We mould and assemble small toy components on our own lines. We want to add a gesture-controlled caged mini quadcopter, sold in one box with a hand unit and a charging lead that are already finished.

1. Volume is 100,000 a year. Our final assembly benches have screwdrivers and hand presses, but no soldering.
2. Factory cost of the aircraft, with its cell, is at most 9 US dollars.
3. It weighs no more than 65 g ready to fly and fits a space of 200 x 200 x 70 mm.
4. It hovers for 6 minutes on a charge and draws no more than 13 W while hovering.
5. For noise, the rotors turn at no more than 26,000 rpm at full throttle and 3.7 V.
6. It can flip on a fresh charge, so it must then lift at least 1.5 times its weight.
7. A flat wall, floor or ceiling must not reach the rotors from any side.
8. It survives a fall of 1.5 m onto a hard floor, in any attitude.
9. A child can carry it by the top, with the handhold at least 15 mm above the rotors.
10. If a rotor jams, all rotors lose power within 0.5 s.
11. The charging lead takes one 3.7 V lithium cell with a keyed two-pole BT2.0 plug (2.0 mm pitch). Charging is done outside the aircraft, and the cell comes out without tools.
12. The hand unit sends tilt commands at 2.4 GHz. The aircraft holds its own height and shows a low-charge light to the pilot behind it.
13. Damaged rotors are replaced at home by hand, without tools.
14. Use is indoors, in dry rooms.

# The design

## What hovering and falling demand

The power limit governs the mass. A 55 mm propeller of 24 mm pitch should lift 15 g at 21,000 rpm for 0.74 mN m, an estimate to be tested. Four then carry 60 g for about 3.4 A x 3.7 V = 12.6 W. Hover power rises with mass to the power 1.5, so 13 W is reached at about 61 g, before the 65 g limit. The parts add up to about 60 g, which leaves 1 g.

Six minutes at 3.4 A uses 0.34 Ah. A 0.5 Ah cell of 13.5 g leaves about 30 % for climbs and flips. A 0.75 Ah cell would add nearly 7 g and pass the 61 g.

A 65 g aircraft falling 1.5 m brings 0.065 x 9.81 x 1.5 = 0.96 J. If the guard gives 10 mm, the mean force is 96 N and every part feels about 150 g. The cell then pushes with 20 N and each motor with 5 N.

## Choices that set the layout

| Choice | Option | At the brief's limits | Verdict |
|---|---|---|---|
| Propeller | 46 mm | Lift goes with speed² x diameter⁴: 45 g from four at 26,000 rpm | Cannot lift 60 g |
| | 55 mm | 89 g at 25,500 rpm | Chosen |
| | 65 mm | With the same clearances the cage is 210 mm wide | Too wide |
| Drive | Brushless | Needs a three-phase driver for each motor | Loses on the cost aim |
| | Brushed, direct | One transistor for each motor, no gears | Chosen |
| Guard | Four separate rings | Stop a flat wall, but give no handhold | Loses |
| | One domed cage | About 6.9 g, carried by its crown | Chosen |
| Cell | Inside the body | A taller body and a hatch | Loses |
| | Tray under the belly | Slides out at the tail | Chosen |

The rotor axes stand at ±36.3 mm in x and y. The blade tips come within 23.9 mm of the centre, just outside the 23.2 mm radius of the drum-shaped body, so the drum blocks no downwash. Neighbouring propellers clear each other by 17.6 mm.

## Each rotor: torque needed and torque given

All four axes are alike; diagonal pairs turn the same way. The motor is a 7 x 20 mm coreless type with 0.75 ohm and 0.69 mN m/A.

- **Hover at 65 g:** 0.74 x 65/60 = 0.80 mN m, against 1.1 rated.
- **Full throttle at 3.7 V:** the motor keeps 3.7 - 1.7 x 0.82 - 6.8 x 0.07 = 1.83 V after losses, which is about 25,500 rpm. It gives (1.7 - 0.12) x 0.69 = 1.1 mN m.
- **Fresh cell, with the draw left free:** 27,800 rpm and 105 g of lift, at 1.3 mN m. That is over the rating, so it suits short bursts only.
- **Bearings:** the motor's own bushes carry about 0.26 N of thrust.

In hover the winding loses 1.2² x 0.75 = 1.1 W. The motor therefore sits in a cup with six slots open to the downwash; dry indoor use allows this. Six crush ribs close to a 6.9 mm circle and hold the 7.0 mm can upright before the upper shell arrives. The upper shell's sleeve guides the can with 0.2 mm of play and shuts it in with 0.3 mm of end play.

The propeller bore guides the 1.0 mm shaft at 1.06 mm. Three small ribs on a 0.93 mm circle grip its end, so the propeller presses on and pulls off by hand.

## A cage that gives and comes out of one mould

The rim is 190 mm across. Its top stands at 46.1 mm, above the hubs at 41.3 mm. The crown's underside is at 60.4 mm, which leaves 19 mm below the handhold. The blade tips clear the nearest post by about 10 mm, the give that the fall asks for; a 180 mm rim would leave only 5 mm.

Rods are 1.45 to 1.8 mm thick. The struts swell to 2.0 mm at the collars, where they bend most. Posts lean outward and no dome rib lies over a strut, so two mould halves form the whole cage. Eight loops snap over barbs on the motor pods with 0.45 mm of overlap.

## Materials and processes at 100,000 a year

| Piece | Material | Process | What it asks of the shape |
|---|---|---|---|
| Lower and upper shells | ABS | Injection moulding | 1.0 mm walls, draft, barbs reached from below |
| Top disc, nose ball | ABS | Injection moulding | Even walls, polished cavity for the ball |
| Tail lens | Clear PC | Injection moulding | Polished cavity |
| Cage | Toughened PA6 | Injection moulding | Stepped parting, four gates inside the crown |
| Propellers A and B | PA6 | Injection moulding | 0.6 mm blades, 0.2 mm edges |
| Skids, cell cradle | PP | Injection moulding | Open screw slots in the skids, pulled sideways |
| Flight board | FR4 | Etched and populated | Cross of 37 x 38 mm |
| Cell pad, barometer foam | Foam | Die cutting | Flat sheet |

Nylon takes the bending in the cage and blades. PP suits the cradle's springy catch. ABS holds the shells' shape and their thread-forming screws.

## Cell, board and leads

The cell measures 20 x 43 x 7.5 mm. It lies between a fixed tab and a catch, each 2 mm high. Swells on the belly let it lift only 1 mm, so it cannot climb over either. A fingernail bends the catch down.

The board carries the controller, inertial chip, 2.4 GHz radio and barometer. Ports in the flanks and small holes in the front shoulders let outside pressure reach the barometer. A blue lamp on the tail edge shines into the lens.

A shunt reads each motor's current. Full throttle draws at most 2.0 A and a motor stalled there well over 2.5 A, so the controller cuts all four after 0.2 s above 2.5 A. Below 2.5 x 0.82 = 2.05 V even a stalled motor draws less than that, so the limit falls with the throttle: 0.8 A for each volt on the motor, and never over 2.5 A. A stalled motor draws 1/0.82 = 1.2 A a volt, a turning one at most 2.0/3.64 = 0.55 A.

The 8 A fuse has no margin over the 8 A that full throttle would draw on a fresh cell. If it blows in the air the aircraft drops, so the controller holds the draw to the usual 75 % of a fuse's rating, 0.75 x 8 = 6 A. On a fresh cell that is 6 x 4.2 = 25 W, which lifts 89 g, only 89/60 = 1.48 times the weight. In a flip the controller therefore allows 7 A for up to 1 s, still below the fuse's rating. That is 29 W, midway between the 25 W for 89 g and the 34 W for 105 g, so it lifts about 97 g.

Each motor's two 26 AWG leads run through three forks in its arm to a keyed plug, so final assembly needs no soldering. The 22 AWG power lead lies in a comb and leaves by a notch at the seam. It ends in the BT2.0 socket, which is also the switch.

## Assembly and repair

1. Screw the finished board into the lower shell and lay in its power lead.
2. Press in the motors, clip their leads and plug them in.
3. Drop in the nose ball and tail lens, lower the upper shell and drive four pod screws.
4. Stick on the cell pad. Fit skids and cradle with four longer screws that also close the body.
5. Cement the top disc, snap on the cage, press on the propellers and slide in the cell.

To change a motor, take out the cell, pull the propellers and remove eight screws; the upper shell then lifts off with the cage.

## Check against the brief

The model that follows has no finger guard yet, and this holds up its release.

1. **Volume and benches:** no soldering at the benches, met; all soldering is on the board, before final assembly. The 100,000 a year is not shown: mould cavities, cycle times and bench hours are to be worked out. Whether the benches can cement the top disc is to be asked of the buyer.
2. **Cost:** not costed; parts, moulding and assembly are to be priced against the 9 US dollars before release. The aim is served by brushed direct drive and a one-piece cage.
3. **Mass and size:** size met, 190 x 190 x 62 mm. Mass is estimated at 60 g before the finger guard, to be weighed with it.
4. **Hover:** 6 minutes, at about 12.6 W with 60 g, to be tested.
5. **Rotor speed:** at most about 25,500 rpm at 3.7 V, to be tested. A fresh cell gives about 26,600 rpm for up to 1 s in a flip.
6. **Flip:** 97/60 = 1.6 times the weight with the 7 A allowed in a flip, to be tested.
7. **Flat surfaces:** met at rest: even a flat surface laid on crown and rim stays over 9 mm from the blade tips. A fall in that attitude can use up this gap, as the give reckoned with is 10 mm; whether the blades then touch is to be tested, and the rim raised if they do.
8. **Fall:** to be tested. The cell catch is the weak point in a tail-first fall; its stress under the cell's 20 N is to be worked out, and its tongue thickened if it yields. A level fall lands on the skids, with only 5.1 mm under the catch: at least 0.96 J / 5.1 mm = 188 N, twice the guard's force. Skids and cradle must be reckoned for that before release.
9. **Handhold:** met, 19 mm.
10. **Jam:** set to 0.2 s, with a limit that follows the throttle, to be tested.
11. **Cell and charging plug:** met: the cell's lead ends in the keyed BT2.0 plug of 2.0 mm pitch, and a fingernail frees the cell.
12. **Radio, height hold and light:** provided for; function to be tested.
13. **Rotor change:** by hand; the grip is to be tested.
14. **Dry rooms:** met; nothing is sealed.

One hazard remains, and a child's safety is missed until it is cured. The cage has openings over 40 mm wide, so fingers can reach the rotors. Finer ribs must keep a child's fingers out on every side, yet open by hand for a rotor change; their spacing, cost, mass and loss of lift are to be worked out. Hovering reaches 13 W at about 61 g, so they may add 61 - 60 = 1 g at most, and less if they cost lift. Any more must be saved on other parts.

design.py (build123d, millimetres) builds the pieces and their assembly, and ends with product, the parts list, where each made piece names the folder of its shop programs. Its other words: bodies: what moves as one, the first standing still; joins: how the copies of a body hold; joints: a tree, each at 0 in the pose drawn; after: joints that move first; holds_by: the pair that keeps a setting, or hand, or load; stops: copies that meet at the end of a range; cables: drawn only; order: each copy with the way it comes from, and how far; show: about six seconds of the product at work; comes_out: pulls right out; limbs: a latch, tab or flap that bends as part of its piece; yearly: how many are made in a year; spec: the ratings, loads, sizes and flows of such a product; drives: what moves each axis; balances: it walks, flies, swims or balances; tolerances: datums, sizes and fits that matter, by piece. Part 1 of 2:

FILE: design.py
"""A caged indoor quadcopter that is steered by a unit on the pilot's hand. The nose points to -y."""
import functools
import math

from build123d import *
from build123d.topology import SkipClean


# Rotor axes
ROTOR_XY = 36.3
ROTOR_R = ROTOR_XY * math.sqrt(2)
CORNERS = [(-1, -1), (1, -1), (1, 1), (-1, 1)]  # rotors 1 to 4; 1 and 3 are hand A and turn clockwise

# Cage
RIM_R, RIM_Z, RIM_D = 94.2, 45.3, 1.6  # the posts clear the blade tips by the 10 mm that the cage may give in a fall
RING_R, RING_Z, RING_D = 85.6, 30.8, 1.8
CROWN_R, CROWN_Z, CROWN_D = 29.8, 61.2, 1.6
GATES, GATE_PAD_W, GATE_PAD_L, GATE_DRAFT = 4, 2.6, 1.0, 10  # pads inside the crown take the gates, one between each two heads of ribs
GATE_PAD_R, GATE_PAD_TOP = CROWN_R - 0.9, CROWN_Z + 0.85
POSTS, POST_D, KNUCKLE_D = 12, 1.7, 1.9
POST_FOOT_R, POST_HEAD_R = RING_R + 1.0, RIM_R - 0.9
RIB_D, RIB_BOW = 1.45, 5.7
RIB_HEAD_ANGLE, RIB_FOOT_ANGLE = 37.5, 6  # from the x and y axes
RIB_FOOT_R = RING_R - 0.9
STRUT_D, STRUT_ROOT_D, STRUT_ROOT_R, STRUT_ROOT_ANGLE = 1.5, 2.0, 5.9, 147
COLLAR_R, COLLAR_BORE_R, COLLAR_TOP = 5.65, 4.65, 31.9
LOOP_W, LOOP_T, LOOP_IN, LOOP_FOOT, LOOP_ROOT = 4.4, 0.8, 5.75, 24.9, 29.6
LOOP_EYE_W, LOOP_EYE_Z = 2.1, 25.9

# Body
WALL, DRAFT = 1.0, 1.5
SEAM_Z, BELLY_Z, DECK_Z = 21.0, 16.0, 30.6
DRUM_R, DRUM_TOP_R, DECK_R, BELLY_R, BILGE_Z, BEZEL_Z = 23.2, 22.9, 22.0, 19.5, 18.8, 31.8
DECK_HOLE_R = 13.0
PORT_D, PORT_Z = 4.2, 25.4
SHOULDER_ANGLE = 55.5
SHOULDER_PLAN = [(17.0, 14.3), (30.0, 4.4)]  # radius, half width
SHOULDER_TOP = [(17.0, 30.3), (22.0, 30.3), (29.0, 28.5), (30.0, 26.8)]  # radius, height
SHOULDER_BOTTOM = [(17.0, 16.5), (20.0, 16.5), (30.0, 18.1)]
VENT_D, VENT_RADII = 1.1, (23.6, 26.4)
ARM_ROOT_R, ARM_LAP = 29.5, 3.0
ARM_HALF, ARM_TOP, ARM_BOTTOM = (2.5, 3.7), (26.1, 27.1), (20.0, 18.4)  # at the rotor axis, at the shoulder
EDGE_R = 0.5
HOOD_Y, HOOD_R, HOOD_LIP_Y = 25.7, 11.4, 34.0
HOOD_SHAPE, CHIN_SHAPE = (11.0, 22.0, 5.4, 30.8), (5.2, 32.0, 2.5, 28.3)  # height, crown radius, corner radius, y of the mouth at that height
LIP_H, LIP_SPAN, PLAY = 1.3, 36, 0.15

# Motor pods
POD_R, POD_STEP_R, POD_STEP_Z, POD_ROOM_R = 5.7, 5.55, 28.0, 4.4
NECK_R, POD_TOP, POD_MOUTH_R = 4.55, 34.1, 2.6
CUP_KNEE_Z, CUP_FOOT_R, CUP_FOOT_Z = 18.8, 4.35, 11.2
SLOTS, SLOT_W, SLOT_TOP = 6, 1.9, 18.5
LUG_AT, LUG_Z, LUG_D, LUG_FOOT_D, LUG_FOOT_Z = 8.2, 23.0, 3.4, 4.9, 20.3
BARB_W, BARB_OUT, BARB_Z = 1.7, 6.2, LOOP_EYE_Z + 0.25

# Coreless motor 720
MOTOR_D, MOTOR_L, MOTOR_Z = 7.0, 20.0, 12.95
SHAFT_D, SHAFT_OUT = 1.0, 6.0
MOTOR_PLAY, NECK_PLAY, MOTOR_END_PLAY, NECK_GUIDE, FOOT_GUIDE = 0.12, 0.2, 0.3, 4.5, 1.8
CRUSH_RIB_W, CRUSH_LEAD, CRUSH_DRAFT, CRUSH_LAND, MOTOR_PRESS = 1.1, 0.9, 0.6, 2.5, 0.1  # the ribs close in to a straight land over the ledge, which has the whole press

# Propellers, 55 x 24
HUB_D, HUB_FOOT_D, HUB_Z, HUB_TOP = 3.5, 2.5, 34.6, 41.3
HUB_EYE_D = 0.7
HUB_RIBS, HUB_RIB_W, HUB_GRIP_L = 3, 0.3, 2.1  # crush ribs in the bore's upper end grip the shaft, so the propeller goes on and off by hand
HUB_PLAY, HUB_PRESS, HUB_TOLERANCE = 0.06, 0.07, 0.03
BLADE_Z, BLADE_PITCH, BLADE_ROOT_ANGLE, BLADE_CAMBER, BLADE_POSE = 39.4, 24.0, 30, 0.05, 45
BLADE_T, BLADE_EDGE = 0.6, 0.2
BLADE_ROWS = [(0.9, 2.4, 1.0), (5.0, 4.8, 0.75), (10.0, 6.5, BLADE_T), (16.0, 7.0, BLADE_T), (21.0, 6.6, BLADE_T), (25.0, 5.7, BLADE_T), (27.4, 4.2, BLADE_T)]  # radius, width, thickness
AIRFOIL = [(0, 0), (0.02, 0.5), (0.07, 0.9), (0.15, 1), (0.45, 1), (0.75, 1), (0.87, 0.85), (1, 0)]  # share of the width from the leading edge, fullness

# Top disc, nose ball and tail lens
DISC_R, DISC_TOP, DISC_RING_R, DISC_RIM_W, DISC_STEP = 21.5, 32.3, 16.5, 1.2, 0.5
DISC_SEAT_R = DISC_R + 0.4  # the spigot centres the disc; the gap round it takes the stub of its gate
EYE_R, EYE_Z, EYE_WALL, EYE_BACK_Y = 6.4, 23.6, 1.2, 25.9
NOSE_Y, TAIL_Y, TAIL_R = 30.8, 34.0, 6.0
IRIS_R, IRIS_RISE, GROOVE_W, GROOVE_DEPTH, PUPIL_D, PUPIL_DROP, PUPIL_DEPTH = 4.4, 1.0, 0.6, 0.35, 1.8, 1.2, 1.0
EAR_X, EAR_H, EAR_T = 8.6, 5.0, 1.0
LED_D, LED_Y, LED_LEG = 3.0, 20.4, 0.5

# Cell 752040 with its protection board, cradle and skids
CELL_W, CELL_T, POUCH_L, PROTECTOR_L, CELL_Z = 20.0, 7.5, 40.0, 3.0, 6.8
CELL_NOSE, CELL_TAIL = -POUCH_L / 2, POUCH_L / 2 + PROTECTOR_L
FLAG_L, FLAG_H, FLAG_T, FLAG_Z = 16.0, 4.5, 0.3, 9.3
CRADLE_T, CRADLE_DRAFT, CRADLE_TOP, CRADLE_EAR_Z = 0.9, 3, 15.1, 13.0
TAB_W, TAB_T, TAB_Z, STRAP_W = 10.3, 1.2, 8.8, 6.0
MOUTH_Y, MOUTH_END, MOUTH_Z, MOUTH_FLARE, MOUTH_DROP, MOUTH_LAND = 22.0, 24.5, 12.0, 1.5, 1.0, 0.7
CATCH_W, CATCH_L, CATCH_H, CATCH_PLAY, CATCH_SLOT, CATCH_RAMP, CATCH_RIBS, CATCH_SWING = 10.0, 12.0, 2.0, 0.3, 1.0, 30, 3, 10.5
PAD_W, PAD_L, PAD_T, PAD_Z, PAD_TILT = 8.6, 15.0, 4.0, 14.2, 10  # free thickness
SWELL_Y, SWELL_R, SWELL_H = 16.0, 6.0, 0.7
SKID_OUTER = [(20.7, 0.0), (19.6, 9.6), (16.8, BELLY_Z)]  # x, z
SKID_INNER = [(19.2, 0.0), (17.8, 9.6), (15.9, 13.4)]
SKID_SIDE = [(22.0, 0.0), (24.5, 3.0), (21.0, BELLY_Z)]  # y, z
SKID_WINDOW = [(19.8, 2.4), (16.0, 13.4)]
SKID_KNEE = [(18.2, 9.6), (14.6, 13.1), (11.5, 14.3)]  # x, z of the gusset under each leg's head
SKID_KNEE_Y = 14.0
SKID_FLANGE_X, PEG_D, PEG_X, PEG_Y, PEG_TOP = 11.0, 2.0, 15.6, 18.0, 18.8

# Screws for plastics, 1.4 x 6 and 1.4 x 8
SCREW_D, SCREW_L, BODY_SCREW_L, HEAD_D, HEAD_H = 1.4, 6.0, 8.0, 2.7, 1.16
PILOT_D, CLEAR_D, COUNTERBORE_D, COUNTERBORE_H, BOSS_D = 1.1, 1.7, 3.1, 1.2, 3.2
BODY_SCREW_X, BODY_SCREW_Y = 13.2, 9.0

# Flight board and its plugs
BOARD_Z, BOARD_T, BOARD_W, BOARD_L, WING_SPAN, WING_W, BOARD_CORNER = 23.0, 1.0, 21.8, 38.0, 37.0, 13.4, 1.0
BOARD_TOP = BOARD_Z + BOARD_T
BOARD_SCREWS = [(0.0, -14.5), (0.0, 12.5)]
BOARD_REST_X = 16.0
BAROMETER_AT, FOAM_W, FOAM_T, FOAM_CORNER, FOAM_SQUEEZE = (-15.5, 0.0), 6.0, 4.0, 1.0, 1.1
POLE_PITCH, PLUG_GRIP = 2.0, 0.04
SOCKET_L, SOCKET_W, SOCKET_H = 7.6, 7.95, 2.0  # Molex Pico-Lock 2.0, two poles
PLUG_W, PLUG_H, PLUG_IN, PLUG_OUT = 5.8, 1.4, 5.5, 1.5
SOCKET_X, SOCKET_Y = 10.5, 13.8
COUPLING_L, COUPLING_W, COUPLING_H, COUPLING_WALL, COUPLING_KEY, COUPLING_IN, COUPLING_OUT = 8.0, 6.6, 3.6, 0.5, 1.0, 4.0, 4.5  # BT2.0
LAMP_PAD_X, LAMP_PAD_Y, AERIAL_PAD = 1.25, 17.0, (16.8, 4.2)

# Leads
POWER_WIRE_D, MOTOR_WIRE_D, AERIAL_D = 1.3, 0.8, 0.55  # 22 AWG, 26 AWG
POWER_PADS, POWER_PAD_PITCH = (-7.2, 7.1), 3.6
LEAD_X, LEAD_Z, NOTCH_Y, NOTCH_SQUEEZE = -12.8, 20.4, 26.5, 0.15
COMB_Y, COMB_L, COMB_SLOT, COMB_TOP = 21.5, 3.0, 1.0, 21.8
CLIPS_AT, CLIP_T, CLIP_SLOT, CLIP_Z, CLIP_TOP = (10.0, 15.0, 20.0), 1.2, 1.4, 22.9, 24.4  # along each arm, from the rotor's axis
COUPLING_AT, CELL_LEAD_X = (LEAD_X, 42.0, 19.5), -6.5

UP = (Align.CENTER, Align.CENTER, Align.MIN)
SLOPE = math.tan(math.radians(DRAFT))


def polar(radius, angle, z=0.0):
    return Vector(radius * math.cos(math.radians(angle)), radius * math.sin(math.radians(angle)), z)


def rod(start, end, d):
    return Solid.make_cylinder(d / 2, (end - start).length, Plane(start, z_dir=end - start))


def hoop(radius, z, d):
    return Solid.revolve(Face(Wire.make_circle(d / 2, Plane((radius, 0, z), x_dir=(0, 0, -1), z_dir=(0, 1, 0)))), 360, Axis.Z)


def face(points, plane=Plane.XY):
    return Face(Wire.make_polygon([plane.from_local_coords(p) for p in points]))


def turned(profile):
    """A solid of revolution about z from (radius, z) corners."""
    with BuildPart() as part:
        revolve(face(profile, Plane.XZ), axis=Axis.Z)
    return part.solid()


def across(profile, width, plane=Plane.XZ):
    """A profile drawn out to both sides of its plane."""
    with BuildPart() as part:
        extrude(face(profile, plane.offset(-width / 2)), amount=width, dir=plane.z_dir)
    return part.solid()


def tapered(outline, z0, z1, draft=DRAFT):
    """A prism on a convex outline that narrows from z0 to z1, with flat sides."""
    low = [Vector(x, y, z0) for x, y in outline]
    middle, step = sum(low, Vector()) / len(low), abs(z1 - z0) * math.tan(math.radians(draft))
    inward = [(b - a).cross(Vector(0, 0, 1)).normalized() for a, b in zip(low, low[1:] + low[:1])]
    inward = [n if n.dot(middle - p) > 0 else -n for n, p in zip(inward, low)]
    high = [p + (m + n) * (step / (1 + m.dot(n))) + Vector(0, 0, z1 - z0) for p, m, n in zip(low, inward[-1:] + inward, inward)]
    sides = [[low[k - 1], low[k], high[k], high[k - 1]] for k in range(len(low))]
    return Solid(Shell([Face(Wire.make_polygon(corners)) for corners in (low, high, *sides)]))


def both_sides(half):
    """A closed outline from its half on the +y side."""
    return [*half, *[(x, -y) for x, y in reversed(half)]]


def block(x0, x1, half_width, z0, z1, draft=DRAFT):
    return tapered(both_sides([(x0, half_width), (x1, half_width)]), z0, z1, draft)


def lug(d, z0, z1, draft=0.0):
    """A round-ended lug from a pod's axis out to its screw."""
    with BuildPart() as part:
        with BuildSketch(Plane.XY.offset(z0)):
            SlotCenterPoint((LUG_AT / 2 + 1, 0), (LUG_AT, 0), d)
        extrude(amount=z1 - z0, taper=draft)
    return part.part


def at_pods(shape):
    """Copies at the four rotor axes, with x pointing outward."""
    return [shape.moved(Rot(0, 0, 45 + 90 * k) * Pos(ROTOR_R, 0, 0)) for k in range(4)]


def both_ends(shape):
    return [shape, shape.rotate(Axis.Z, 180)]


def at_corners(shape):
    return both_ends(shape) + both_ends(shape.mirror(Plane.YZ))


ARM_ROOT = polar(ARM_ROOT_R, SHOULDER_ANGLE)
ARM_WAY = ARM_ROOT - Vector(ROTOR_XY, ROTOR_XY)
ARM_PLANE = Plane((ROTOR_XY, ROTOR_XY, 0), x_dir=ARM_WAY, z_dir=(0, 0, 1))
BODY_SCREWS = [(sx * BODY_SCREW_X, sy * BODY_SCREW_Y) for sx, sy in CORNERS]
LUG_XY = ROTOR_XY + LUG_AT / math.sqrt(2)
MOTOR_TOP = MOTOR_Z + MOTOR_L
CUP_FLOOR_Z = CUP_FOOT_Z + 0.9
PILOT_TOP = CRADLE_EAR_Z + COUNTERBORE_H + BODY_SCREW_L + 0.8
PAD_PLACE = Location((0, 0, PAD_Z), (PAD_TILT, 0, 0))
CATCH_Y = CELL_TAIL + CATCH_PLAY
CATCH_ROOT = CATCH_Y - CATCH_L
CATCH_END = CATCH_Y + CRADLE_T + (CATCH_H + MOUTH_DROP) / math.tan(math.radians(CATCH_RAMP))


def rib_arc():
    """The centre line of the dome rib that lies next to +x, on the +y side."""
    head, foot = polar(CROWN_R, RIB_HEAD_ANGLE, CROWN_Z), polar(RIB_FOOT_R, RIB_FOOT_ANGLE, RING_Z)
    chord = (foot - head).normalized()
    out = (Vector(0, 0, 1) - chord * chord.Z).normalized()
    return Edge.make_three_point_arc(head, (head + foot) / 2 + out * RIB_BOW, foot)


def loop_eye():
    """The opening between the legs of a snap loop; it widens upward, for the steel that forms it."""
    section = [(LOOP_IN - 0.05, LOOP_EYE_Z), (LOOP_IN + LOOP_T + 0.1, LOOP_EYE_Z), (LOOP_IN + LOOP_T + 0.5, COLLAR_TOP + 0.5), (LOOP_IN - 0.4, COLLAR_TOP + 0.5)]
    return across(section, 2 * LOOP_EYE_W, Plane.YZ) & tapered(both_sides([(-LOOP_EYE_W / 2, 9), (LOOP_EYE_W / 2, 9)]), LOOP_EYE_Z, COLLAR_TOP + 0.5, -2.3)


def strut(root, end):
    """A rod that is thickest at the collar, where it is bent most."""
    return Solid.make_cone(STRUT_ROOT_D / 2, STRUT_D / 2, (end - root).length, Plane(root, z_dir=end - root))


def collar():
    """The ring round one pod, with its two snap loops and its three struts; x points outward."""
    out = LOOP_IN + LOOP_T
    leg = [(LOOP_IN, LOOP_FOOT + 0.3), (LOOP_IN + 0.3, LOOP_FOOT), (out, LOOP_FOOT), (out + 0.1, RING_Z), (out + 0.05, COLLAR_TOP),
           (COLLAR_BORE_R + 0.2, COLLAR_TOP), (COLLAR_BORE_R + 0.2, LOOP_ROOT), (LOOP_IN - 0.07, LOOP_ROOT)]
    with BuildPart() as part:
        add(turned([(COLLAR_BORE_R + 0.25, POD_STEP_Z), (COLLAR_R - 0.05, POD_STEP_Z), (COLLAR_R, RING_Z), (COLLAR_R - 0.05, COLLAR_TOP),
                    (COLLAR_BORE_R - 0.05, COLLAR_TOP), (COLLAR_BORE_R, POD_STEP_Z + 0.3)]))
        add(block(-LOOP_W / 2 - 0.1, LOOP_W / 2 + 0.1, 8, POD_STEP_Z - 1, LOOP_ROOT), mode=Mode.SUBTRACT)
        add(both_ends(across(leg, 2 * LOOP_W, Plane.YZ) & block(-LOOP_W / 2, LOOP_W / 2, 9, COLLAR_TOP, LOOP_FOOT, 0.6)))
        add(strut(Vector(COLLAR_R - 0.6, 0, RING_Z), Vector(RING_R - ROTOR_R, 0, RING_Z)))
        for side in (-1, 1):
            root = polar(STRUT_ROOT_R, side * STRUT_ROOT_ANGLE, RING_Z)
            add(strut(root, polar(RING_R, side * 360 / POSTS, RING_Z) - Vector(ROTOR_R, 0, 0)))
        add(both_ends(loop_eye()), mode=Mode.SUBTRACT)
    return part.part


def gate_pad():
    """A small flat on the crown's inner shoulder, from which a gate is cut; x points outward."""
    out, lean = GATE_PAD_R + GATE_PAD_L, (GATE_PAD_TOP - CROWN_Z) * math.tan(math.radians(GATE_DRAFT))
    section = [(GATE_PAD_R, CROWN_Z), (out, CROWN_Z), (out - 0.05, GATE_PAD_TOP), (GATE_PAD_R - lean, GATE_PAD_TOP)]
    return across(section, 2 * GATE_PAD_W) & block(0, RIM_R, GATE_PAD_W / 2, CROWN_Z - 1, GATE_PAD_TOP + 1)


def make_cage():
    foot, head, arc = polar(POST_FOOT_R, 45, RING_Z), polar(POST_HEAD_R, 45, RIM_Z), rib_arc()
    with BuildPart() as post:
        add(rod(foot, head, POST_D))
        with Locations(foot, head):
            Sphere(KNUCKLE_D / 2)
    with BuildPart() as rib:
        with BuildSketch(Plane(arc @ 0, z_dir=arc % 0)):
            Circle(RIB_D / 2)
        sweep(path=arc)
        with Locations(arc @ 1):
            Sphere(POST_D / 2)
    with SkipClean(), BuildPart() as cage:
        add([hoop(RIM_R, RIM_Z, RIM_D), hoop(RING_R, RING_Z, RING_D), hoop(CROWN_R, CROWN_Z, CROWN_D)])
        add(at_pods(collar()))
        with PolarLocations(0, GATES, start_angle=180 / GATES):
            add(gate_pad())
        with PolarLocations(0, POSTS):
            add(post.part)
        with PolarLocations(0, 4):
            add([rib.part, rib.part.mirror(Plane.XZ)])
    return cage.part


def shoulder(side, inset):
    """The faceted block between drum and arm, above (side 1) or below (-1) the seam."""
    (r0, w0), (r1, w1) = SHOULDER_PLAN
    narrower = inset * math.hypot(1, (w0 - w1) / (r1 - r0))
    plan = both_sides([(r0, w0 - narrower), (r1 - inset, w1 - narrower + inset * (w0 - w1) / (r1 - r0))])
    crest = [(r, z - side * inset * 1.05) for r, z in (SHOULDER_TOP if side > 0 else SHOULDER_BOTTOM)]
    if inset and side > 0:
        crest[-2:] = [(r - inset / 2, z) for r, z in crest[-2:]]
    solid = tapered(plan, SEAM_Z, SEAM_Z + side * 10) & across([(r0, SEAM_Z), *crest, (crest[-1][0], SEAM_Z)], 4 * w0)
    return solid.rotate(Axis.Z, SHOULDER_ANGLE)


def arm(side, inset):
    """The tapered arm from a rotor axis into its shoulder."""
    length = ARM_WAY.length + ARM_LAP + 2 * inset
    share = length / ARM_WAY.length
    tip, root = ARM_TOP if side > 0 else ARM_BOTTOM
    start = 3.2
    height = lambda x: tip + (root - tip) * x / ARM_WAY.length - side * inset
    plan = both_sides([(0, ARM_HALF[0] - inset), (length, ARM_HALF[0] + (ARM_HALF[1] - ARM_HALF[0]) * share - inset)])
    with BuildPart() as part:
        add(tapered(plan, SEAM_Z, SEAM_Z + side * 8))
        add(across([(start, SEAM_Z), (start, height(start)), (length, height(length)), (length, SEAM_Z)], 12), mode=Mode.INTERSECT)
        if not inset:
            fillet([e for e in part.edges() if e.length > 15 and abs(e.center().Z - SEAM_Z) > 0.1], EDGE_R)
    return part.part.moved(ARM_PLANE.location)


def hood(side, inset):
    """The domed hood over the nose ball or tail lens (side 1), or the chin under it (-1); its mouth leans back."""
    height, crown, corner, lip_y = HOOD_SHAPE if side > 0 else CHIN_SHAPE
    with BuildPart() as part:
        with BuildSketch(Plane.XZ) as section:
            Polygon((0, 0), (HOOD_R - inset, 0), (HOOD_R - inset - SLOPE * height, side * height), (0, side * height), align=None)
            with Locations((0, side * (height - crown))):
                Circle(crown - inset, mode=Mode.INTERSECT)
            fillet(section.vertices().filter_by(lambda v: v.X > 1 and abs(v.Y) > 0.1), corner - inset)
        revolve(axis=Axis.Z)
        split(bisect_by=Plane((0, HOOD_LIP_Y - HOOD_Y, 0), z_dir=(0, height, side * (HOOD_LIP_Y - lip_y))), keep=Keep.BOTTOM)
    return part.part.moved(Pos(0, HOOD_Y, SEAM_Z))


def limbs(side, inset):
    return [*at_corners(shoulder(side, inset)), *at_corners(arm(side, inset)), *both_ends(hood(side, inset))]


@functools.cache
def upper_room(wall=WALL):
    """The hollow of the upper shell; a funnel leads each motor into the pod's neck, which guides it with play."""
    seat, lip = (MOTOR_D + NECK_PLAY) / 2, MOTOR_TOP + MOTOR_END_PLAY
    bore = [(0, SEAM_Z), (POD_ROOM_R + 0.3, SEAM_Z), (POD_ROOM_R, SEAM_Z + 0.5), (POD_ROOM_R - 0.1, POD_STEP_Z - 1.6), (seat + 0.25, POD_STEP_Z - 0.9),
            (seat + 0.02, MOTOR_TOP - NECK_GUIDE), (seat - 0.03, lip), (0, lip)]
    with BuildPart() as room:
        add(turned([(0, SEAM_Z), (DRUM_R - wall, SEAM_Z), (DRUM_TOP_R - wall, DECK_Z - 1.6), (DECK_R - 0.6, DECK_Z - wall), (0, DECK_Z - wall)]))
        add(limbs(1, wall))
        add(block(-DRUM_R, DRUM_R, DISC_SEAT_R + wall, DECK_Z - wall, POD_TOP, 1), mode=Mode.SUBTRACT)
        add(at_pods(turned(bore)))
    return room.part


def barb_relief():
    """The flat under a barb, through which the core reaches its catching face."""
    section = [(POD_STEP_R - 0.2, SEAM_Z - 1), (POD_STEP_R - 0.05, BARB_Z), (BARB_OUT + 0.1, BARB_Z), (BARB_OUT + 0.5, SEAM_Z - 1)]
    return across(section, 2 * BARB_W, Plane.YZ) & block(-BARB_W / 2 - 0.45, BARB_W / 2 + 0.45, 9, SEAM_Z - 1, BARB_Z, 3.5)


def lug_notch():
    """The notch in a pod's sleeve that the lower shell's lug keys into."""
    return lug(LUG_FOOT_D + 2 * PLAY + 0.4, SEAM_Z - 1, LUG_Z, 3.5)


def eye_room():
    """The room that the skirt of ball or lens takes."""
    return rod(Vector(0, EYE_BACK_Y - 2, EYE_Z), Vector(0, EYE_BACK_Y + 3, EYE_Z), 2 * (EYE_R + 2 * PLAY))


def make_upper_shell():
    sleeve = [(0, SEAM_Z), (POD_R, SEAM_Z), (POD_STEP_R, POD_STEP_Z), (NECK_R, POD_STEP_Z), (NECK_R - 0.1, POD_TOP - 0.5), (NECK_R - 0.6, POD_TOP), (0, POD_TOP)]
    barb = [(POD_STEP_R - 0.4, BARB_Z), (BARB_OUT, BARB_Z), (BARB_OUT, BARB_Z + 0.3), (POD_STEP_R - 0.1, POD_STEP_Z - 0.2), (POD_STEP_R - 0.4, POD_STEP_Z - 0.2)]
    floor = BELLY_Z + WALL
    pillar = [(PILOT_D / 2 + 0.2, floor), (BOSS_D / 2 - 0.3, floor), (BOSS_D / 2, floor + 0.3), (BOSS_D / 2 + 0.2, DECK_Z - 0.5), (0, DECK_Z - 0.5),
              (0, PILOT_TOP), (PILOT_D / 2 - 0.03, PILOT_TOP), (PILOT_D / 2 + 0.03, floor + 0.3)]
    with BuildPart() as pod:
        add(turned(sleeve))
        add(lug(LUG_D, LUG_Z, POD_STEP_Z, 1))
        add(both_ends(across(barb, BARB_W, Plane.YZ)))
        add([*both_ends(barb_relief()), lug_notch()], mode=Mode.SUBTRACT)
        with Locations((LUG_AT, 0, LUG_Z)):
            add(turned([(0, 0), (PILOT_D / 2 + 0.2, 0), (PILOT_D / 2 + 0.03, 0.3), (PILOT_D / 2 - 0.03, SCREW_L), (0, SCREW_L)]), mode=Mode.SUBTRACT)
        with Locations((0, 0, MOTOR_TOP)):
            Cylinder(POD_MOUTH_R, 2, align=UP, mode=Mode.SUBTRACT)
    with BuildPart() as shell:
        add(turned([(0, SEAM_Z), (DRUM_R, SEAM_Z), (DRUM_TOP_R, BEZEL_Z - 0.3), (DRUM_TOP_R - 0.3, BEZEL_Z), (0, BEZEL_Z)]))
        add(limbs(1, 0))
        add(at_pods(pod.part))
        with Locations((0, 0, DECK_Z)):  # seat of the top disc, inside the bezel
            Cylinder(DISC_SEAT_R, 3, align=UP, mode=Mode.SUBTRACT)
        add(upper_room(), mode=Mode.SUBTRACT)
        with Locations(BODY_SCREWS):  # screw pillars, cored from under the disc
            add(turned(pillar))
            add(turned([(0, PILOT_TOP + WALL), (0.7, PILOT_TOP + WALL), (0.85, DECK_Z), (0, DECK_Z)]), mode=Mode.SUBTRACT)
        # bulkheads that hold down the ears of ball and lens
        keeper = block(-HOOD_R, HOOD_R, EAR_T / 2 + 0.05, POD_TOP, EYE_Z + EAR_H / 2 + 0.25, 0.6).moved(Pos(0, EYE_BACK_Y + EAR_T / 2, 0))
        add(both_ends((keeper - eye_room()) & hood(1, WALL / 2)))
        with Locations(BAROMETER_AT):  # ribs that press on the foam
            with GridLocations(0, FOAM_W / 2, 1, 2):
                add(block(-FOAM_W / 2 + 0.7, FOAM_W / 2, 0.5, DECK_Z - 0.5, BOARD_TOP + FOAM_T - FOAM_SQUEEZE))
        with Locations((0, 0, DECK_Z - WALL)):
            Cylinder(DECK_HOLE_R, WALL, align=UP, mode=Mode.SUBTRACT)
        add(both_ends(port()), mode=Mode.SUBTRACT)
        with Locations([polar(r, angle, POD_STEP_Z - 0.5) for r in VENT_RADII for angle in (-SHOULDER_ANGLE, 180 + SHOULDER_ANGLE)]):
            Cylinder(VENT_D / 2, 4, align=UP, mode=Mode.SUBTRACT)
    return shell.part


def port():
    """The round opening in each flank."""
    return rod(Vector(DRUM_R - 2.5, 0, PORT_Z), Vector(DRUM_R + 1, 0, PORT_Z), PORT_D)


def crush_rib():
    """One of the ribs that hold a motor upright in its cup, from the ledge up to the seam; the can crushes its nose."""
    nose, half, taper = (MOTOR_D - MOTOR_PRESS) / 2, CRUSH_RIB_W / 2, SEAM_Z * math.tan(math.radians(CRUSH_DRAFT))
    land = MOTOR_Z + CRUSH_LAND
    with BuildPart() as rib:
        add(tapered(both_sides([(nose - 0.3, 0.15), (nose + 0.3, half), (POD_R, half)]), MOTOR_Z - 0.5, SEAM_Z + 0.5, 0.7))
        add(turned([(0, 0), (nose, 0), (nose, land), (nose + taper, land + SEAM_Z), (0, land + SEAM_Z)]), mode=Mode.SUBTRACT)
        add(across([(nose - 0.1, SEAM_Z - CRUSH_LEAD), (nose + 0.7, SEAM_Z + 0.5), (nose + 0.7, SEAM_Z + 1), (nose - 0.1, SEAM_Z + 1)], 2), mode=Mode.SUBTRACT)
    return rib.part


def pad_pocket(wall=0.0):
    """The recess in the belly whose sloping roof carries the cell pad."""
    with BuildPart() as pocket:
        add(block(-PAD_W / 2 - 0.4 - wall, PAD_W / 2 + 0.4 + wall, PAD_L / 2 + 0.9 + wall, BELLY_Z - 1, SEAM_Z + 1))
        split(bisect_by=Plane(PAD_PLACE).offset(PAD_T + wall), keep=Keep.BOTTOM)
    return pocket.part


def lead_notch():
    """The power lead's way out, beside the tail hood and open to the seam; the upper shell's rim pinches the lead in it."""
    depth = POWER_WIRE_D - NOTCH_SQUEEZE
    return block(-POWER_WIRE_D, POWER_WIRE_D, 2, SEAM_Z - depth, SEAM_Z + 0.5, -4).moved(Pos(LEAD_X, NOTCH_Y, 0))


def lead_clip(along):
    """A fork in an arm's trough that pinches a motor's two leads, clear of the seam."""
    share = along / ARM_WAY.length
    half = ARM_HALF[0] + (ARM_HALF[1] - ARM_HALF[0]) * share - WALL - PLAY - 0.05
    floor, slot, seat = ARM_BOTTOM[0] + (ARM_BOTTOM[1] - ARM_BOTTOM[0]) * share + WALL / 2, CLIP_SLOT / 2, CLIP_Z - MOTOR_WIRE_D / 2
    gap = [(slot, seat), (slot + 0.02, CLIP_TOP - 0.4), (slot + 0.35, CLIP_TOP + 0.1)]
    with BuildPart() as clip:
        add(block(along - CLIP_T / 2, along + CLIP_T / 2, half, floor, CLIP_TOP, 0.6))
        add(across([*gap, *[(-y, z) for y, z in reversed(gap)]], 2 * CLIP_T, Plane.YZ.offset(along)), mode=Mode.SUBTRACT)
    return clip.part.moved(ARM_PLANE.location)


@functools.cache
def lower_room():
    seat = (MOTOR_D + MOTOR_PLAY) / 2
    bore = [(0, SEAM_Z), (POD_ROOM_R, SEAM_Z), (POD_ROOM_R - 0.05, CUP_KNEE_Z), (seat + 0.03, MOTOR_Z + FOOT_GUIDE), (seat, MOTOR_Z), (POD_MOUTH_R, MOTOR_Z), (POD_MOUTH_R, CUP_FLOOR_Z), (0, CUP_FLOOR_Z)]
    with BuildPart() as cup:
        add(turned(bore))
        with PolarLocations(0, SLOTS, start_angle=180 / SLOTS):
            add(crush_rib() & turned([(0, MOTOR_Z), (POD_R, MOTOR_Z), (POD_R, POD_TOP), (0, POD_TOP)]), mode=Mode.SUBTRACT)
        add(block(-seat - 0.15, 0, SLOT_W / 2 - 0.05, MOTOR_Z + 1.4, CUP_FLOOR_Z, 3.5) & turned([(0, CUP_FLOOR_Z), (seat - 0.15, CUP_FLOOR_Z), (seat, MOTOR_Z), (0, MOTOR_Z)]))  # way out for the leads
    with BuildPart() as room:
        add(turned([(0, BELLY_Z + WALL), (BELLY_R - 0.35, BELLY_Z + WALL), (DRUM_R - WALL - 0.15, BILGE_Z + 0.5), (DRUM_R - WALL, SEAM_Z), (0, SEAM_Z)]))
        add([*limbs(-1, WALL), *at_pods(cup.part)])
        add(pad_pocket(WALL), mode=Mode.SUBTRACT)
    return room.part


def make_lower_shell():
    seat = (MOTOR_D + MOTOR_PLAY) / 2
    floor = BELLY_Z + WALL
    ear_z = EYE_Z - EAR_H / 2
    with BuildPart() as pod:
        add(turned([(0, SEAM_Z), (POD_R, SEAM_Z), (POD_R - 0.1, CUP_KNEE_Z), (CUP_FOOT_R + 0.07, CUP_FOOT_Z + 0.4), (CUP_FOOT_R - 0.35, CUP_FOOT_Z), (0, CUP_FOOT_Z)]))
        add(lug(LUG_FOOT_D, LUG_FOOT_Z, LUG_Z))
        with Locations((0, 0, SEAM_Z)):
            Cylinder(POD_ROOM_R, 3, align=UP, mode=Mode.SUBTRACT)
        slot = block(2, 8, SLOT_W / 2 + 0.07, CUP_FOOT_Z, SLOT_TOP, 1) - turned([(0, CUP_FOOT_Z), (seat - 0.4, CUP_FOOT_Z), (seat - 0.1, MOTOR_Z + 0.4), (seat - 0.1, SLOT_TOP), (0, SLOT_TOP)])
        with PolarLocations(0, SLOTS):
            add(slot, mode=Mode.SUBTRACT)
        with Locations(Location((LUG_AT, 0, LUG_FOOT_Z), (180, 0, 0))):
            CounterBoreHole(CLEAR_D / 2, COUNTERBORE_D / 2, COUNTERBORE_H, LUG_Z - LUG_FOOT_Z)
    with BuildPart() as saddle:  # its forks take the ears of the ball or lens
        with Locations((0, EYE_BACK_Y + EAR_T / 2, 0)):
            add(both_ends(block(EYE_R + PLAY, EAR_X + 0.7, EAR_T / 2 + 1.1, BELLY_Z, EYE_Z + 0.6, 0.6)))
            with Locations([(side * (EAR_X - 0.7), -2.7) for side in (-1, 1)]):  # buttresses against a push on the dome
                add(block(-0.55, 0.55, 1.6, BELLY_Z, EYE_Z + 0.4, 0.6))
            add(block(-EAR_X, EAR_X, EAR_T / 2, BELLY_Z, SEAM_Z - 0.3, 0.6))
            add(block(-HOOD_R, HOOD_R, EAR_T / 2 + 0.1, ear_z, EYE_Z + 1, -1), mode=Mode.SUBTRACT)
        add(eye_room(), mode=Mode.SUBTRACT)
        add(hood(-1, WALL / 2) + block(-HOOD_R, HOOD_R, HOOD_LIP_Y, SEAM_Z, POD_TOP, 0), mode=Mode.INTERSECT)
    lip_r = DRUM_R - WALL - PLAY
    lip = [(lip_r - 0.95, BILGE_Z - 0.6), (lip_r + 0.4, BILGE_Z + 0.4), (lip_r + 0.4, SEAM_Z), (lip_r, SEAM_Z), (lip_r - 0.05, SEAM_Z + LIP_H - 0.3), (lip_r - 0.35, SEAM_Z + LIP_H), (lip_r - 0.9, SEAM_Z + LIP_H)]
    boss = [(0, floor - 0.5), (BOSS_D / 2 + 0.1, floor - 0.5), (BOSS_D / 2, BOARD_Z), (PILOT_D / 2 + 0.2, BOARD_Z), (PILOT_D / 2, BOARD_Z - 0.3), (PILOT_D / 2, floor), (0, floor)]
    cup_r = BOSS_D / 2 + PLAY
    with BuildPart() as swell:  # one at each end keeps the cell down behind the tab and the catch
        with BuildSketch(Plane.YZ):
            with Locations((SWELL_Y, BELLY_Z - SWELL_H + SWELL_R)):
                Circle(SWELL_R)
        extrude(amount=PAD_W / 2, both=True)
        split(bisect_by=Plane.XY.offset(BELLY_Z + WALL / 2), keep=Keep.BOTTOM)
    with BuildPart() as comb:  # grips the power lead
        add(block(-POLE_PITCH - COMB_SLOT / 2, POLE_PITCH + COMB_SLOT / 2, COMB_L / 2, floor + 0.8, COMB_TOP, 0.6))
        with GridLocations(POLE_PITCH, 0, 2, 1):
            add(block(-COMB_SLOT / 2, COMB_SLOT / 2, COMB_L, LEAD_Z - POWER_WIRE_D, COMB_TOP, -0.6), mode=Mode.SUBTRACT)
    with BuildPart() as shell:
        add(turned([(0, BELLY_Z), (BELLY_R, BELLY_Z), (DRUM_R - 0.15, BILGE_Z), (DRUM_R, SEAM_Z), (0, SEAM_Z)]))
        add([*limbs(-1, 0), *at_pods(pod.part)])
        add([lower_room(), pad_pocket(), lead_notch()], mode=Mode.SUBTRACT)
        add([*both_ends(saddle.part), *both_ends(swell.part), comb.part.moved(Pos(LEAD_X, COMB_Y, 0))])
        add([copy for along in CLIPS_AT for copy in at_corners(lead_clip(along))])
        # lips and rings that set the upper shell
        add(both_ends(Solid.revolve(face(lip, Plane.XZ), LIP_SPAN, Axis.Z).rotate(Axis.Z, -LIP_SPAN / 2)))
        with Locations(BODY_SCREWS):
            add(turned([(cup_r, floor - 0.5), (cup_r + 0.95, floor - 0.5), (cup_r + 0.9, floor + LIP_H), (cup_r + 0.2, floor + LIP_H), (cup_r, floor + LIP_H - 0.3)]))
            add(rod(Vector(0, 0, BELLY_Z), Vector(0, 0, floor), CLEAR_D), mode=Mode.SUBTRACT)
        with Locations(BOARD_SCREWS):  # posts of the board
            add(turned(boss))
        with GridLocations(2 * BOARD_REST_X, 0, 2, 1):
            add(block(-0.55, 0.55, 2, floor - 0.5, BOARD_Z, 0.6))
        with Locations([(sx * PEG_X, sy * PEG_Y, BELLY_Z) for sx, sy in CORNERS]):
            Cylinder((PEG_D + 2 * PLAY) / 2, 4, align=UP, mode=Mode.SUBTRACT)
    return shell.part


def make_top_disc():
    low, under, spigot = DISC_TOP - DISC_STEP - 0.1, DECK_Z + DISC_STEP, DECK_HOLE_R - 0.1
    with BuildPart() as disc:
        with BuildSketch(Plane.XZ) as section:
            Polygon((0, under), (spigot - 1, under), (spigot - 0.95, DECK_Z - WALL), (spigot - 0.3, DECK_Z - WALL), (spigot, DECK_Z - WALL + 0.3), (spigot, under),
                    (DISC_RING_R - 0.9, under), (DISC_RING_R - 0.4, DECK_Z), (DISC_R, DECK_Z), (DISC_R - 0.05, low), (DISC_R - 0.4, DISC_TOP),
                    (DISC_R - DISC_RIM_W + 0.2, DISC_TOP), (DISC_R - DISC_RIM_W, low), (DISC_RING_R + 0.2, low), (DISC_RING_R - 0.2, low + DISC_STEP), (0, low + DISC_STEP), align=None)
            fillet(section.vertices().filter_by(lambda v: v.X > 1 and v.Y > DECK_Z + 0.1), 0.3)
        revolve(axis=Axis.Z)
    return disc.part


def eye_body(radius, centre, inset):
    """A dome along z on a tapered skirt, whose back edge is z = 0."""
    r = radius - inset
    with BuildPart() as dome:
        with BuildSketch(Plane.XZ):
            with BuildLine():
                Polyline((0, centre + r), (0, 0), (EYE_R + 0.06 - inset, 0), (r, centre))
                RadiusArc((r, centre), (0, centre + r), -r)
            make_face()
        revolve(axis=Axis.Z)
    return dome.part


def eye(radius, centre):
    """The hollow dome with the two ears that the shells trap."""
    with BuildPart() as dome:
        with BuildSketch():
            RectangleRounded(2 * EAR_X, EAR_H, 0.5)
        extrude(amount=EAR_T)
        add(eye_body(radius, centre, 0))
        add(eye_body(radius, centre, EYE_WALL), mode=Mode.SUBTRACT)
    return dome.part


def make_nose_ball():
    centre = NOSE_Y - EYE_BACK_Y
    with BuildPart() as grooves:
        with BuildSketch(Plane.XY.offset(centre + 1.5)):
            with Locations((0, IRIS_RISE)):
                Circle(IRIS_R + GROOVE_W / 2)
                Circle(IRIS_R - GROOVE_W / 2, mode=Mode.SUBTRACT)
            Rectangle(GROOVE_W, 2 * EYE_R + 2)
        extrude(amount=EYE_R)
        with Locations((0, 0, centre)):
            Sphere(EYE_R - GROOVE_DEPTH, mode=Mode.SUBTRACT)
    with BuildPart() as ball:
        add(eye(EYE_R, centre))
        add(grooves.part, mode=Mode.SUBTRACT)
        with Locations((0, -PUPIL_DROP, centre + EYE_R - PUPIL_DEPTH)):
            add(turned([(0, -0.9), (PUPIL_D / 2 + 0.4, -0.9), (PUPIL_D / 2 + 0.8, -0.1), (0, -0.1)]))
            Cylinder(PUPIL_D / 2, EYE_WALL, align=UP, mode=Mode.SUBTRACT)
    return ball.part


def make_tail_lens():
    """The lamp on the board's tail edge shines into it."""
    return eye(TAIL_R, TAIL_Y - EYE_BACK_Y)


def blade_line(radius, width, thickness, hand, side=0):
    """A blade section's back (side 1), camber line (0) or face (-1), from the leading to the trailing edge; hand 1 turns anticlockwise."""
    rise = width * min(BLADE_PITCH / (2 * math.pi * radius), math.tan(math.radians(BLADE_ROOT_ANGLE)))
    camber = lambda share: BLADE_Z + rise * (0.5 - share) + 4 * BLADE_CAMBER * width * share * (1 - share)
    points = [Vector(radius, hand * width * (0.5 - share), camber(share) + side * (BLADE_EDGE + (thickness - BLADE_EDGE) * full) / 2) for share, full in AIRFOIL]
    return Edge.make_spline(points, parameters=[share ** 0.7 for share, _ in AIRFOIL])


def propeller(hand):
    sections = []
    for row in BLADE_ROWS:
        back, under = blade_line(*row, hand, 1), blade_line(*row, hand, -1)
        sections.append(Wire([back, Edge.make_line(back @ 1, under @ 1), under.reversed(), Edge.make_line(under @ 0, back @ 0)]))
    bore, guide, shaft_end, r = (SHAFT_D - HUB_PRESS) / 2, (SHAFT_D + HUB_PLAY) / 2, MOTOR_TOP + SHAFT_OUT, HUB_D / 2
    rib = [(guide + 0.1, shaft_end - HUB_GRIP_L - 0.6), (bore, shaft_end - HUB_GRIP_L), (bore, shaft_end), (guide + 0.1, shaft_end)]
    with BuildPart() as prop:
        add(both_ends(Solid.make_loft(sections)))
        add(turned([(0, HUB_Z), (HUB_FOOT_D / 2, HUB_Z), (r - 0.05, HUB_Z + 1.2), (r, BLADE_Z - 1.5), (r, HUB_TOP - 0.25), (r - 0.25, HUB_TOP), (0, HUB_TOP)]))
        # the shaft bottoms on the step in the bore
        add(turned([(0, HUB_Z), (guide + 0.2, HUB_Z), (guide, HUB_Z + 0.3), (guide, shaft_end - guide + HUB_EYE_D / 2),
                    (HUB_EYE_D / 2, shaft_end), (HUB_EYE_D / 2, HUB_TOP), (0, HUB_TOP)]), mode=Mode.SUBTRACT)
        with PolarLocations(0, HUB_RIBS):
            add(turned(rib) & block(0, r, HUB_RIB_W / 2, HUB_Z, HUB_TOP, 0))
    return prop.part


def make_propeller_a():
    return propeller(-1)


def make_propeller_b():
    return propeller(1)


def make_skid():
    (window_foot, low), (window_head, high) = SKID_WINDOW
    with BuildPart() as skid:
        with BuildSketch(Plane.XZ):
            with BuildLine():
                ThreePointArc(*SKID_OUTER)
                ThreePointArc(*SKID_INNER)
                Line(SKID_OUTER[0], SKID_INNER[0])
                Polyline(SKID_INNER[2], (SKID_INNER[2][0], CRADLE_TOP), (SKID_FLANGE_X, CRADLE_TOP + 0.05), (SKID_FLANGE_X, BELLY_Z - 0.05), (PEG_X, BELLY_Z), SKID_OUTER[2])
            make_face()
        extrude(amount=30, both=True)
        with BuildSketch(Plane.XZ.offset(SKID_KNEE_Y), Plane.XZ.offset(-SKID_KNEE_Y - 10)):
            Polygon(*SKID_KNEE, (SKID_KNEE[-1][0], BELLY_Z - 0.5), (SKID_INNER[2][0] + 0.5, BELLY_Z - 0.5), align=None)
        extrude(amount=10)
        with BuildSketch(Plane.YZ) as side:
            Polygon(*SKID_SIDE, *[(-y, z) for y, z in reversed(SKID_SIDE)], align=None)
            fillet(side.vertices().filter_by(lambda v: v.Y < 5), 2.5)
            with BuildSketch(mode=Mode.SUBTRACT) as window:
                Polygon((window_foot, low), (window_head, high), (-window_head, high), (-window_foot, low), align=None)
                fillet(window.vertices(), 1.5)
        extrude(amount=30, mode=Mode.INTERSECT)
        with BuildSketch(Plane.XY.offset(CRADLE_TOP - 1)):  # open slots for the screws
            with Locations([(BODY_SCREW_X - 2, y) for y in (-BODY_SCREW_Y, BODY_SCREW_Y)]):
                SlotCenterToCenter(4, CLEAR_D)
        extrude(amount=3, mode=Mode.SUBTRACT)
        with Locations([(PEG_X, y, 0) for y in (-PEG_Y, PEG_Y)]):
            add(turned([(0, BELLY_Z - 0.5), (PEG_D / 2, BELLY_Z - 0.5), (PEG_D / 2, PEG_TOP - 0.3), (PEG_D / 2 - 0.3, PEG_TOP), (0, PEG_TOP)]))
    return skid.part


def cradle_side(z, outside=0.0):
    """Half the width of the cradle at a height, from its inner face outward."""
    return CELL_W / 2 + PLAY + (z - CELL_Z) * math.tan(math.radians(CRADLE_DRAFT)) + outside


def cradle_section(y, flare=0):
    """The tray's U at y; flare 1 is its mouth, where walls and floor lead the cell in and thin down to a land."""
    wall, wider, floor = (MOUTH_LAND, MOUTH_FLARE, CELL_Z - MOUTH_DROP) if flare else (CRADLE_T, 0, CELL_Z)
    half = [(cradle_side(z, wider + outside), z) for z, outside in ((floor - wall, wall), (CRADLE_TOP, wall), (CRADLE_TOP, 0), (floor, 0))]
    with BuildSketch(Plane.XZ.offset(-y)) as section:
        Polygon(*half, *[(-x, z) for x, z in reversed(half)], align=None)
        fillet(section.vertices().group_by(Axis.Y)[0], 0.8 if not flare else MOUTH_LAND)
    return section.sketch


def cell_catch():
    """A springy tongue of the floor. The cell rides in over its ramps, and its lip rises behind the cell; a fingernail bends it down."""
    under, top, low = CELL_Z - CRADLE_T, CELL_Z + CATCH_H, CELL_Z - MOUTH_DROP - MOUTH_LAND
    back, tip = CATCH_Y + CRADLE_T, (CATCH_END, CELL_Z - MOUTH_DROP)
    tongue = [(CATCH_ROOT, under), (CATCH_ROOT, CELL_Z), (CATCH_Y, CELL_Z), (CATCH_Y + 0.03, top), (back, top), (back + 0.05, low + CRADLE_T),
              (CATCH_END - 1.5, low + CRADLE_T), tip, (CATCH_END, low), (MOUTH_END, low), (MOUTH_Y, under)]
    with BuildPart() as catch:
        add(across(tongue, CATCH_W, Plane.YZ))
        with GridLocations(CATCH_W / CATCH_RIBS, 0, CATCH_RIBS, 1):
            add(across([(back, top), tip, (back, tip[1])], CRADLE_T, Plane.YZ))
    return catch.part


def make_cradle():
    """A tray that hangs on four straps and shields the whole underside of the cell, which lies between the tab at its nose and the catch at its tail."""
    under, stop, strap_in, strap_out = CELL_Z - CRADLE_T, CELL_NOSE - 0.1, BODY_SCREW_Y - STRAP_W / 2, BODY_SCREW_Y + STRAP_W / 2
    nose = stop - TAB_T
    with BuildPart() as ear:
        with BuildSketch(Plane.XY.offset(CRADLE_EAR_Z)):
            with Locations((BODY_SCREW_X, 0)):
                Circle(LUG_FOOT_D / 2)
                Rectangle(BODY_SCREW_X - cradle_side(CRADLE_TOP, 0.2), LUG_FOOT_D, align=(Align.MAX, Align.CENTER))
        extrude(amount=CRADLE_TOP - CRADLE_EAR_Z)
        with Locations(Location((BODY_SCREW_X, 0, CRADLE_EAR_Z), (180, 0, 0))):
            CounterBoreHole(CLEAR_D / 2, COUNTERBORE_D / 2, COUNTERBORE_H, 3)
    with BuildPart() as tab:
        add(across([(nose, under), (stop, under), (stop, CELL_Z), (stop - 0.05, TAB_Z), (nose + 0.05, TAB_Z), (nose, CELL_Z)], TAB_W, Plane.YZ))
        fillet(tab.edges().filter_by(Axis.Y).group_by(Axis.Z)[-1], 1.0)
    with BuildPart() as cradle:
        extrude(cradle_section(MOUTH_Y), amount=MOUTH_Y - nose)
        loft([cradle_section(MOUTH_Y), cradle_section(MOUTH_END, 1)], ruled=True)
        with BuildSketch(Plane.YZ):  # flanks: gussets behind the tab, a window between the straps and walls to the mouth
            Polygon((nose, 0), (MOUTH_END + 1, 0), (MOUTH_END + 1, CELL_Z), (MOUTH_END, CELL_Z), (MOUTH_END - 0.2, MOUTH_Z), (strap_out + 0.1, MOUTH_Z), (strap_out, CRADLE_TOP),
                    (strap_in, CRADLE_TOP), (strap_in - 0.2, TAB_Z), (0.2 - strap_in, TAB_Z), (-strap_in, CRADLE_TOP), (-strap_out, CRADLE_TOP),
                    (-strap_out - 0.1, CRADLE_EAR_Z), (nose, CELL_Z + 0.5), align=None)
        extrude(amount=CELL_W, both=True, mode=Mode.INTERSECT)
        with BuildSketch():  # frees the catch
            with Locations((0, CATCH_ROOT + CATCH_SLOT / 2)):
                Rectangle(CATCH_W + 2 * CATCH_SLOT, 2 * CATCH_L, align=(Align.CENTER, Align.MIN))
                with GridLocations(CATCH_W + CATCH_SLOT, 0, 2, 1):
                    Circle(CATCH_SLOT / 2)
        extrude(amount=TAB_Z, mode=Mode.SUBTRACT)
        add([tab.part, cell_catch()])
        with GridLocations(0, 2 * BODY_SCREW_Y, 1, 2):
            add(both_ends(ear.part))
    return cradle.part


def make_cell_pad():
    """Soft PU foam that presses the cell into the tray with about 3 N. It slopes up into the belly toward the tail, so the cell meets its face and never its edge."""
    with BuildPart() as pad:
        with BuildSketch():
            RectangleRounded(PAD_W, PAD_L, FOAM_CORNER)
        extrude(amount=PAD_T)
    return pad.part


def board_outline():
    with BuildSketch() as outline:
        Rectangle(BOARD_W, BOARD_L)
        Rectangle(WING_SPAN, WING_W)
        fillet(outline.vertices(), BOARD_CORNER)
    return outline.sketch


def make_flight_board():
    with BuildPart() as board:
        extrude(board_outline(), amount=BOARD_T)
        with Locations(BOARD_SCREWS):
            Cylinder(CLEAR_D / 2, BOARD_T, align=UP, mode=Mode.SUBTRACT)
    return board.part


def make_foam():
    with BuildPart() as foam:
        with BuildSketch():
            RectangleRounded(FOAM_W, FOAM_W, FOAM_CORNER)
        extrude(amount=FOAM_T)
    return foam.part


def make_motor_case():
    """Can, brush cap, bushes and the magnet that stands inside the winding."""
    r, bore = MOTOR_D / 2, SHAFT_D / 2 + 0.02
    with BuildPart() as case:
        add(turned([(0, 0), (r - 0.6, 0), (r, 0.6), (r, MOTOR_L - 0.3), (r - 0.3, MOTOR_L), (1.3, MOTOR_L), (1.3, MOTOR_L + 1.1), (0, MOTOR_L + 1.1)]))
        add(turned([(0, 1.5), (bore, 1.5), (bore, 2.5), (r - 0.35, 2.5), (r - 0.35, MOTOR_L - 1), (r - 1.1, MOTOR_L - 1), (r - 1.1, 5), (bore, 5), (bore, MOTOR_L + 2), (0, MOTOR_L + 2)]), mode=Mode.SUBTRACT)
    return case.part

def make_motor_rotor():
    """Shaft, commutator and the ironless winding."""
    r, s = MOTOR_D / 2, SHAFT_D / 2
    with BuildPart() as rotor:
        add(turned([(0, 1.55), (s, 1.55), (s, 2.6), (1, 2.6), (1, 3.9), (r - 0.5, 3.9), (r - 0.5, MOTOR_L - 1.5), (r - 0.95, MOTOR_L - 1.5), (r - 0.95, 4.7), (s, 4.7),
                    (s, MOTOR_L + SHAFT_OUT - 0.15), (s - 0.15, MOTOR_L + SHAFT_OUT), (0, MOTOR_L + SHAFT_OUT)]))
    return rotor.part


def make_cell():
    """The pouch, its protection board under the tape at the tail, and the tape's end as a flag to pull it by."""
    with BuildPart() as cell:
        with Locations((0, (CELL_NOSE + CELL_TAIL) / 2, 0)):
            Box(CELL_W, CELL_TAIL - CELL_NOSE, CELL_T, align=UP)
        fillet(cell.edges().filter_by(Axis.Y) + cell.edges().filter_by(Axis.X).group_by(Axis.Z)[-1], 1.0)
        with BuildSketch(Plane.YZ):
            with Locations((CELL_TAIL + FLAG_L / 2 - 1, FLAG_Z - CELL_Z + FLAG_H / 2)):
                RectangleRounded(FLAG_L + 2, FLAG_H, 1.0)
        extrude(amount=FLAG_T / 2, both=True)
    return cell.part


def make_socket():
    """Pico-Lock socket: its mouth is x = 0 and looks along +x, with the keyway on top."""
    with BuildPart() as socket:
        Box(SOCKET_L, SOCKET_W, SOCKET_H, align=(Align.MAX, Align.CENTER, Align.MIN))
        with Locations((0, 0, SOCKET_H / 2)):
            Box(PLUG_IN, PLUG_W, PLUG_H, align=(Align.MAX, Align.CENTER, Align.CENTER), mode=Mode.SUBTRACT)
            Box(PLUG_IN / 2, 2 * POLE_PITCH + 0.4, SOCKET_H, align=(Align.MAX, Align.CENTER, Align.MIN), mode=Mode.SUBTRACT)
    return socket.part


def make_plug():
    """Pico-Lock plug, as it sits in the socket."""
    with BuildPart() as plug:
        with Locations((0, 0, SOCKET_H / 2)):
            Box(PLUG_IN, PLUG_W + PLUG_GRIP, PLUG_H, align=(Align.MAX, Align.CENTER, Align.CENTER))
            Box(PLUG_IN / 2, 2 * POLE_PITCH, SOCKET_H / 2 - 0.1, align=(Align.MAX, Align.CENTER, Align.MIN))
            Box(PLUG_OUT, PLUG_W + PLUG_GRIP, SOCKET_H - 0.2, align=(Align.MIN, Align.CENTER, Align.CENTER))
    return plug.part


def coupling_section(inset):
    """The outline of a BT2.0 housing across y, keyed by two cut corners."""
    with BuildSketch(Plane.XZ) as section:
        Rectangle(COUPLING_W - 2 * inset, COUPLING_H - 2 * inset)
        chamfer(section.vertices().group_by(Axis.Y)[-1], COUPLING_KEY - inset / 2)
    return section.sketch


def make_power_socket():
    """Its mouth is y = 0 and looks along +y."""
    with BuildPart() as socket:
        extrude(coupling_section(0), amount=COUPLING_L)
        extrude(coupling_section(COUPLING_WALL), amount=COUPLING_IN, mode=Mode.SUBTRACT)
    return socket.part


def make_cell_plug():
    with BuildPart() as plug:
        extrude(coupling_section(0), amount=-COUPLING_OUT)
        extrude(coupling_section(COUPLING_WALL - PLUG_GRIP / 2), amount=COUPLING_IN - PLAY)
    return plug.part


def make_lamp():
    with BuildPart() as lamp:
        Cylinder(1.9, 1.0, align=UP)
        Cylinder(LED_D / 2, 3.66, align=UP)
        with Locations((0, 0, 3.66)):
            Sphere(LED_D / 2)
        with Locations((-LAMP_PAD_X, 0, -4), (LAMP_PAD_X, 0, -4)):
            Box(LED_LEG, LED_LEG, 4, align=UP)
    return lamp.part


def make_screw(length=SCREW_L):
    with BuildPart() as screw:
        add(turned([(0, -length), (0.15, -length), (SCREW_D / 2, 1.12 - length), (SCREW_D / 2, 0), (HEAD_D / 2, 0), (HEAD_D / 2, 0.67), (0.95, HEAD_H), (0, HEAD_H)]))
        with Locations((0, 0, HEAD_H)):
            Box(1.5, 0.35, 1.2, mode=Mode.SUBTRACT)
            Box(0.35, 1.5, 1.2, mode=Mode.SUBTRACT)
    return screw.part


if __name__ == "__main__":
    case, rotor, prop_a, prop_b = make_motor_case(), make_motor_rotor(), make_propeller_a(), make_propeller_b()
    skid, screw, long_screw, socket, plug = make_skid(), make_screw(), make_screw(BODY_SCREW_L), make_socket(), make_plug()
    axes = [Pos(sx * ROTOR_XY, sy * ROTOR_XY, 0) for sx, sy in CORNERS]
    sockets = [Location((sx * SOCKET_X, sy * SOCKET_Y, BOARD_TOP), (0, 0, 90 - 90 * sx)) for sx, sy in CORNERS]
    from_below = Rot(180, 0, 0)
    assembly = Compound(children=[
        Location() * make_lower_shell(),  # Lower shell-1
        Location() * make_upper_shell(),  # Upper shell-1
        Location() * make_top_disc(),  # Top disc-1
        Location() * make_cage(),  # Cage-1
        Location((0, -EYE_BACK_Y, EYE_Z), (90, 0, 0)) * make_nose_ball(),  # Nose ball-1
        Location((0, EYE_BACK_Y, EYE_Z), (-90, 0, 0)) * make_tail_lens(),  # Tail lens-1
        Location((0, LED_Y, BOARD_TOP + LED_LEG / 2), (-90, 0, 0)) * make_lamp(),  # Blue lamp-1
        *[Rot(0, 0, angle) * skid for angle in (0, 180)],  # Skid
        Location() * make_cradle(),  # Cell cradle-1
        PAD_PLACE * make_cell_pad(),  # Cell pad-1
        Pos(0, 0, CELL_Z) * make_cell(),  # Cell-1
        Location(COUPLING_AT) * make_cell_plug(),  # Cell plug-1
        Location(COUPLING_AT) * make_power_socket(),  # Power socket-1
        Pos(0, 0, BOARD_Z) * make_flight_board(),  # Flight board-1
        Pos(*BAROMETER_AT, BOARD_TOP) * make_foam(),  # Barometer foam-1
        *[place * socket for place in sockets],  # Motor socket
        *[place * plug for place in sockets],  # Motor plug
        *[axis * Pos(0, 0, MOTOR_Z) * case for axis in axes[0::2]],  # Motor A case
        *[axis * Pos(0, 0, MOTOR_Z) * rotor for axis in axes[0::2]],  # Motor A rotor
        *[axis * Pos(0, 0, MOTOR_Z) * case for axis in axes[1::2]],  # Motor B case
        *[axis * Pos(0, 0, MOTOR_Z) * rotor for axis in axes[1::2]],  # Motor B rotor
        *[axis * Rot(0, 0, BLADE_POSE) * prop_a for axis in axes[0::2]],  # Propeller A
        *[axis * Rot(0, 0, BLADE_POSE) * prop_b for axis in axes[1::2]],  # Propeller B
        *[Pos(x, y, BOARD_TOP) * screw for x, y in BOARD_SCREWS],  # Board screw
        *[Pos(sx * LUG_XY, sy * LUG_XY, LUG_FOOT_Z + COUNTERBORE_H) * from_below * screw for sx, sy in CORNERS],  # Pod screw
        *[Pos(x, y, CRADLE_EAR_Z + COUNTERBORE_H) * from_below * long_screw for x, y in BODY_SCREWS],  # Body screw
    ])

RED, BLACK = "#b81c2c plastic", "#262628 plastic"
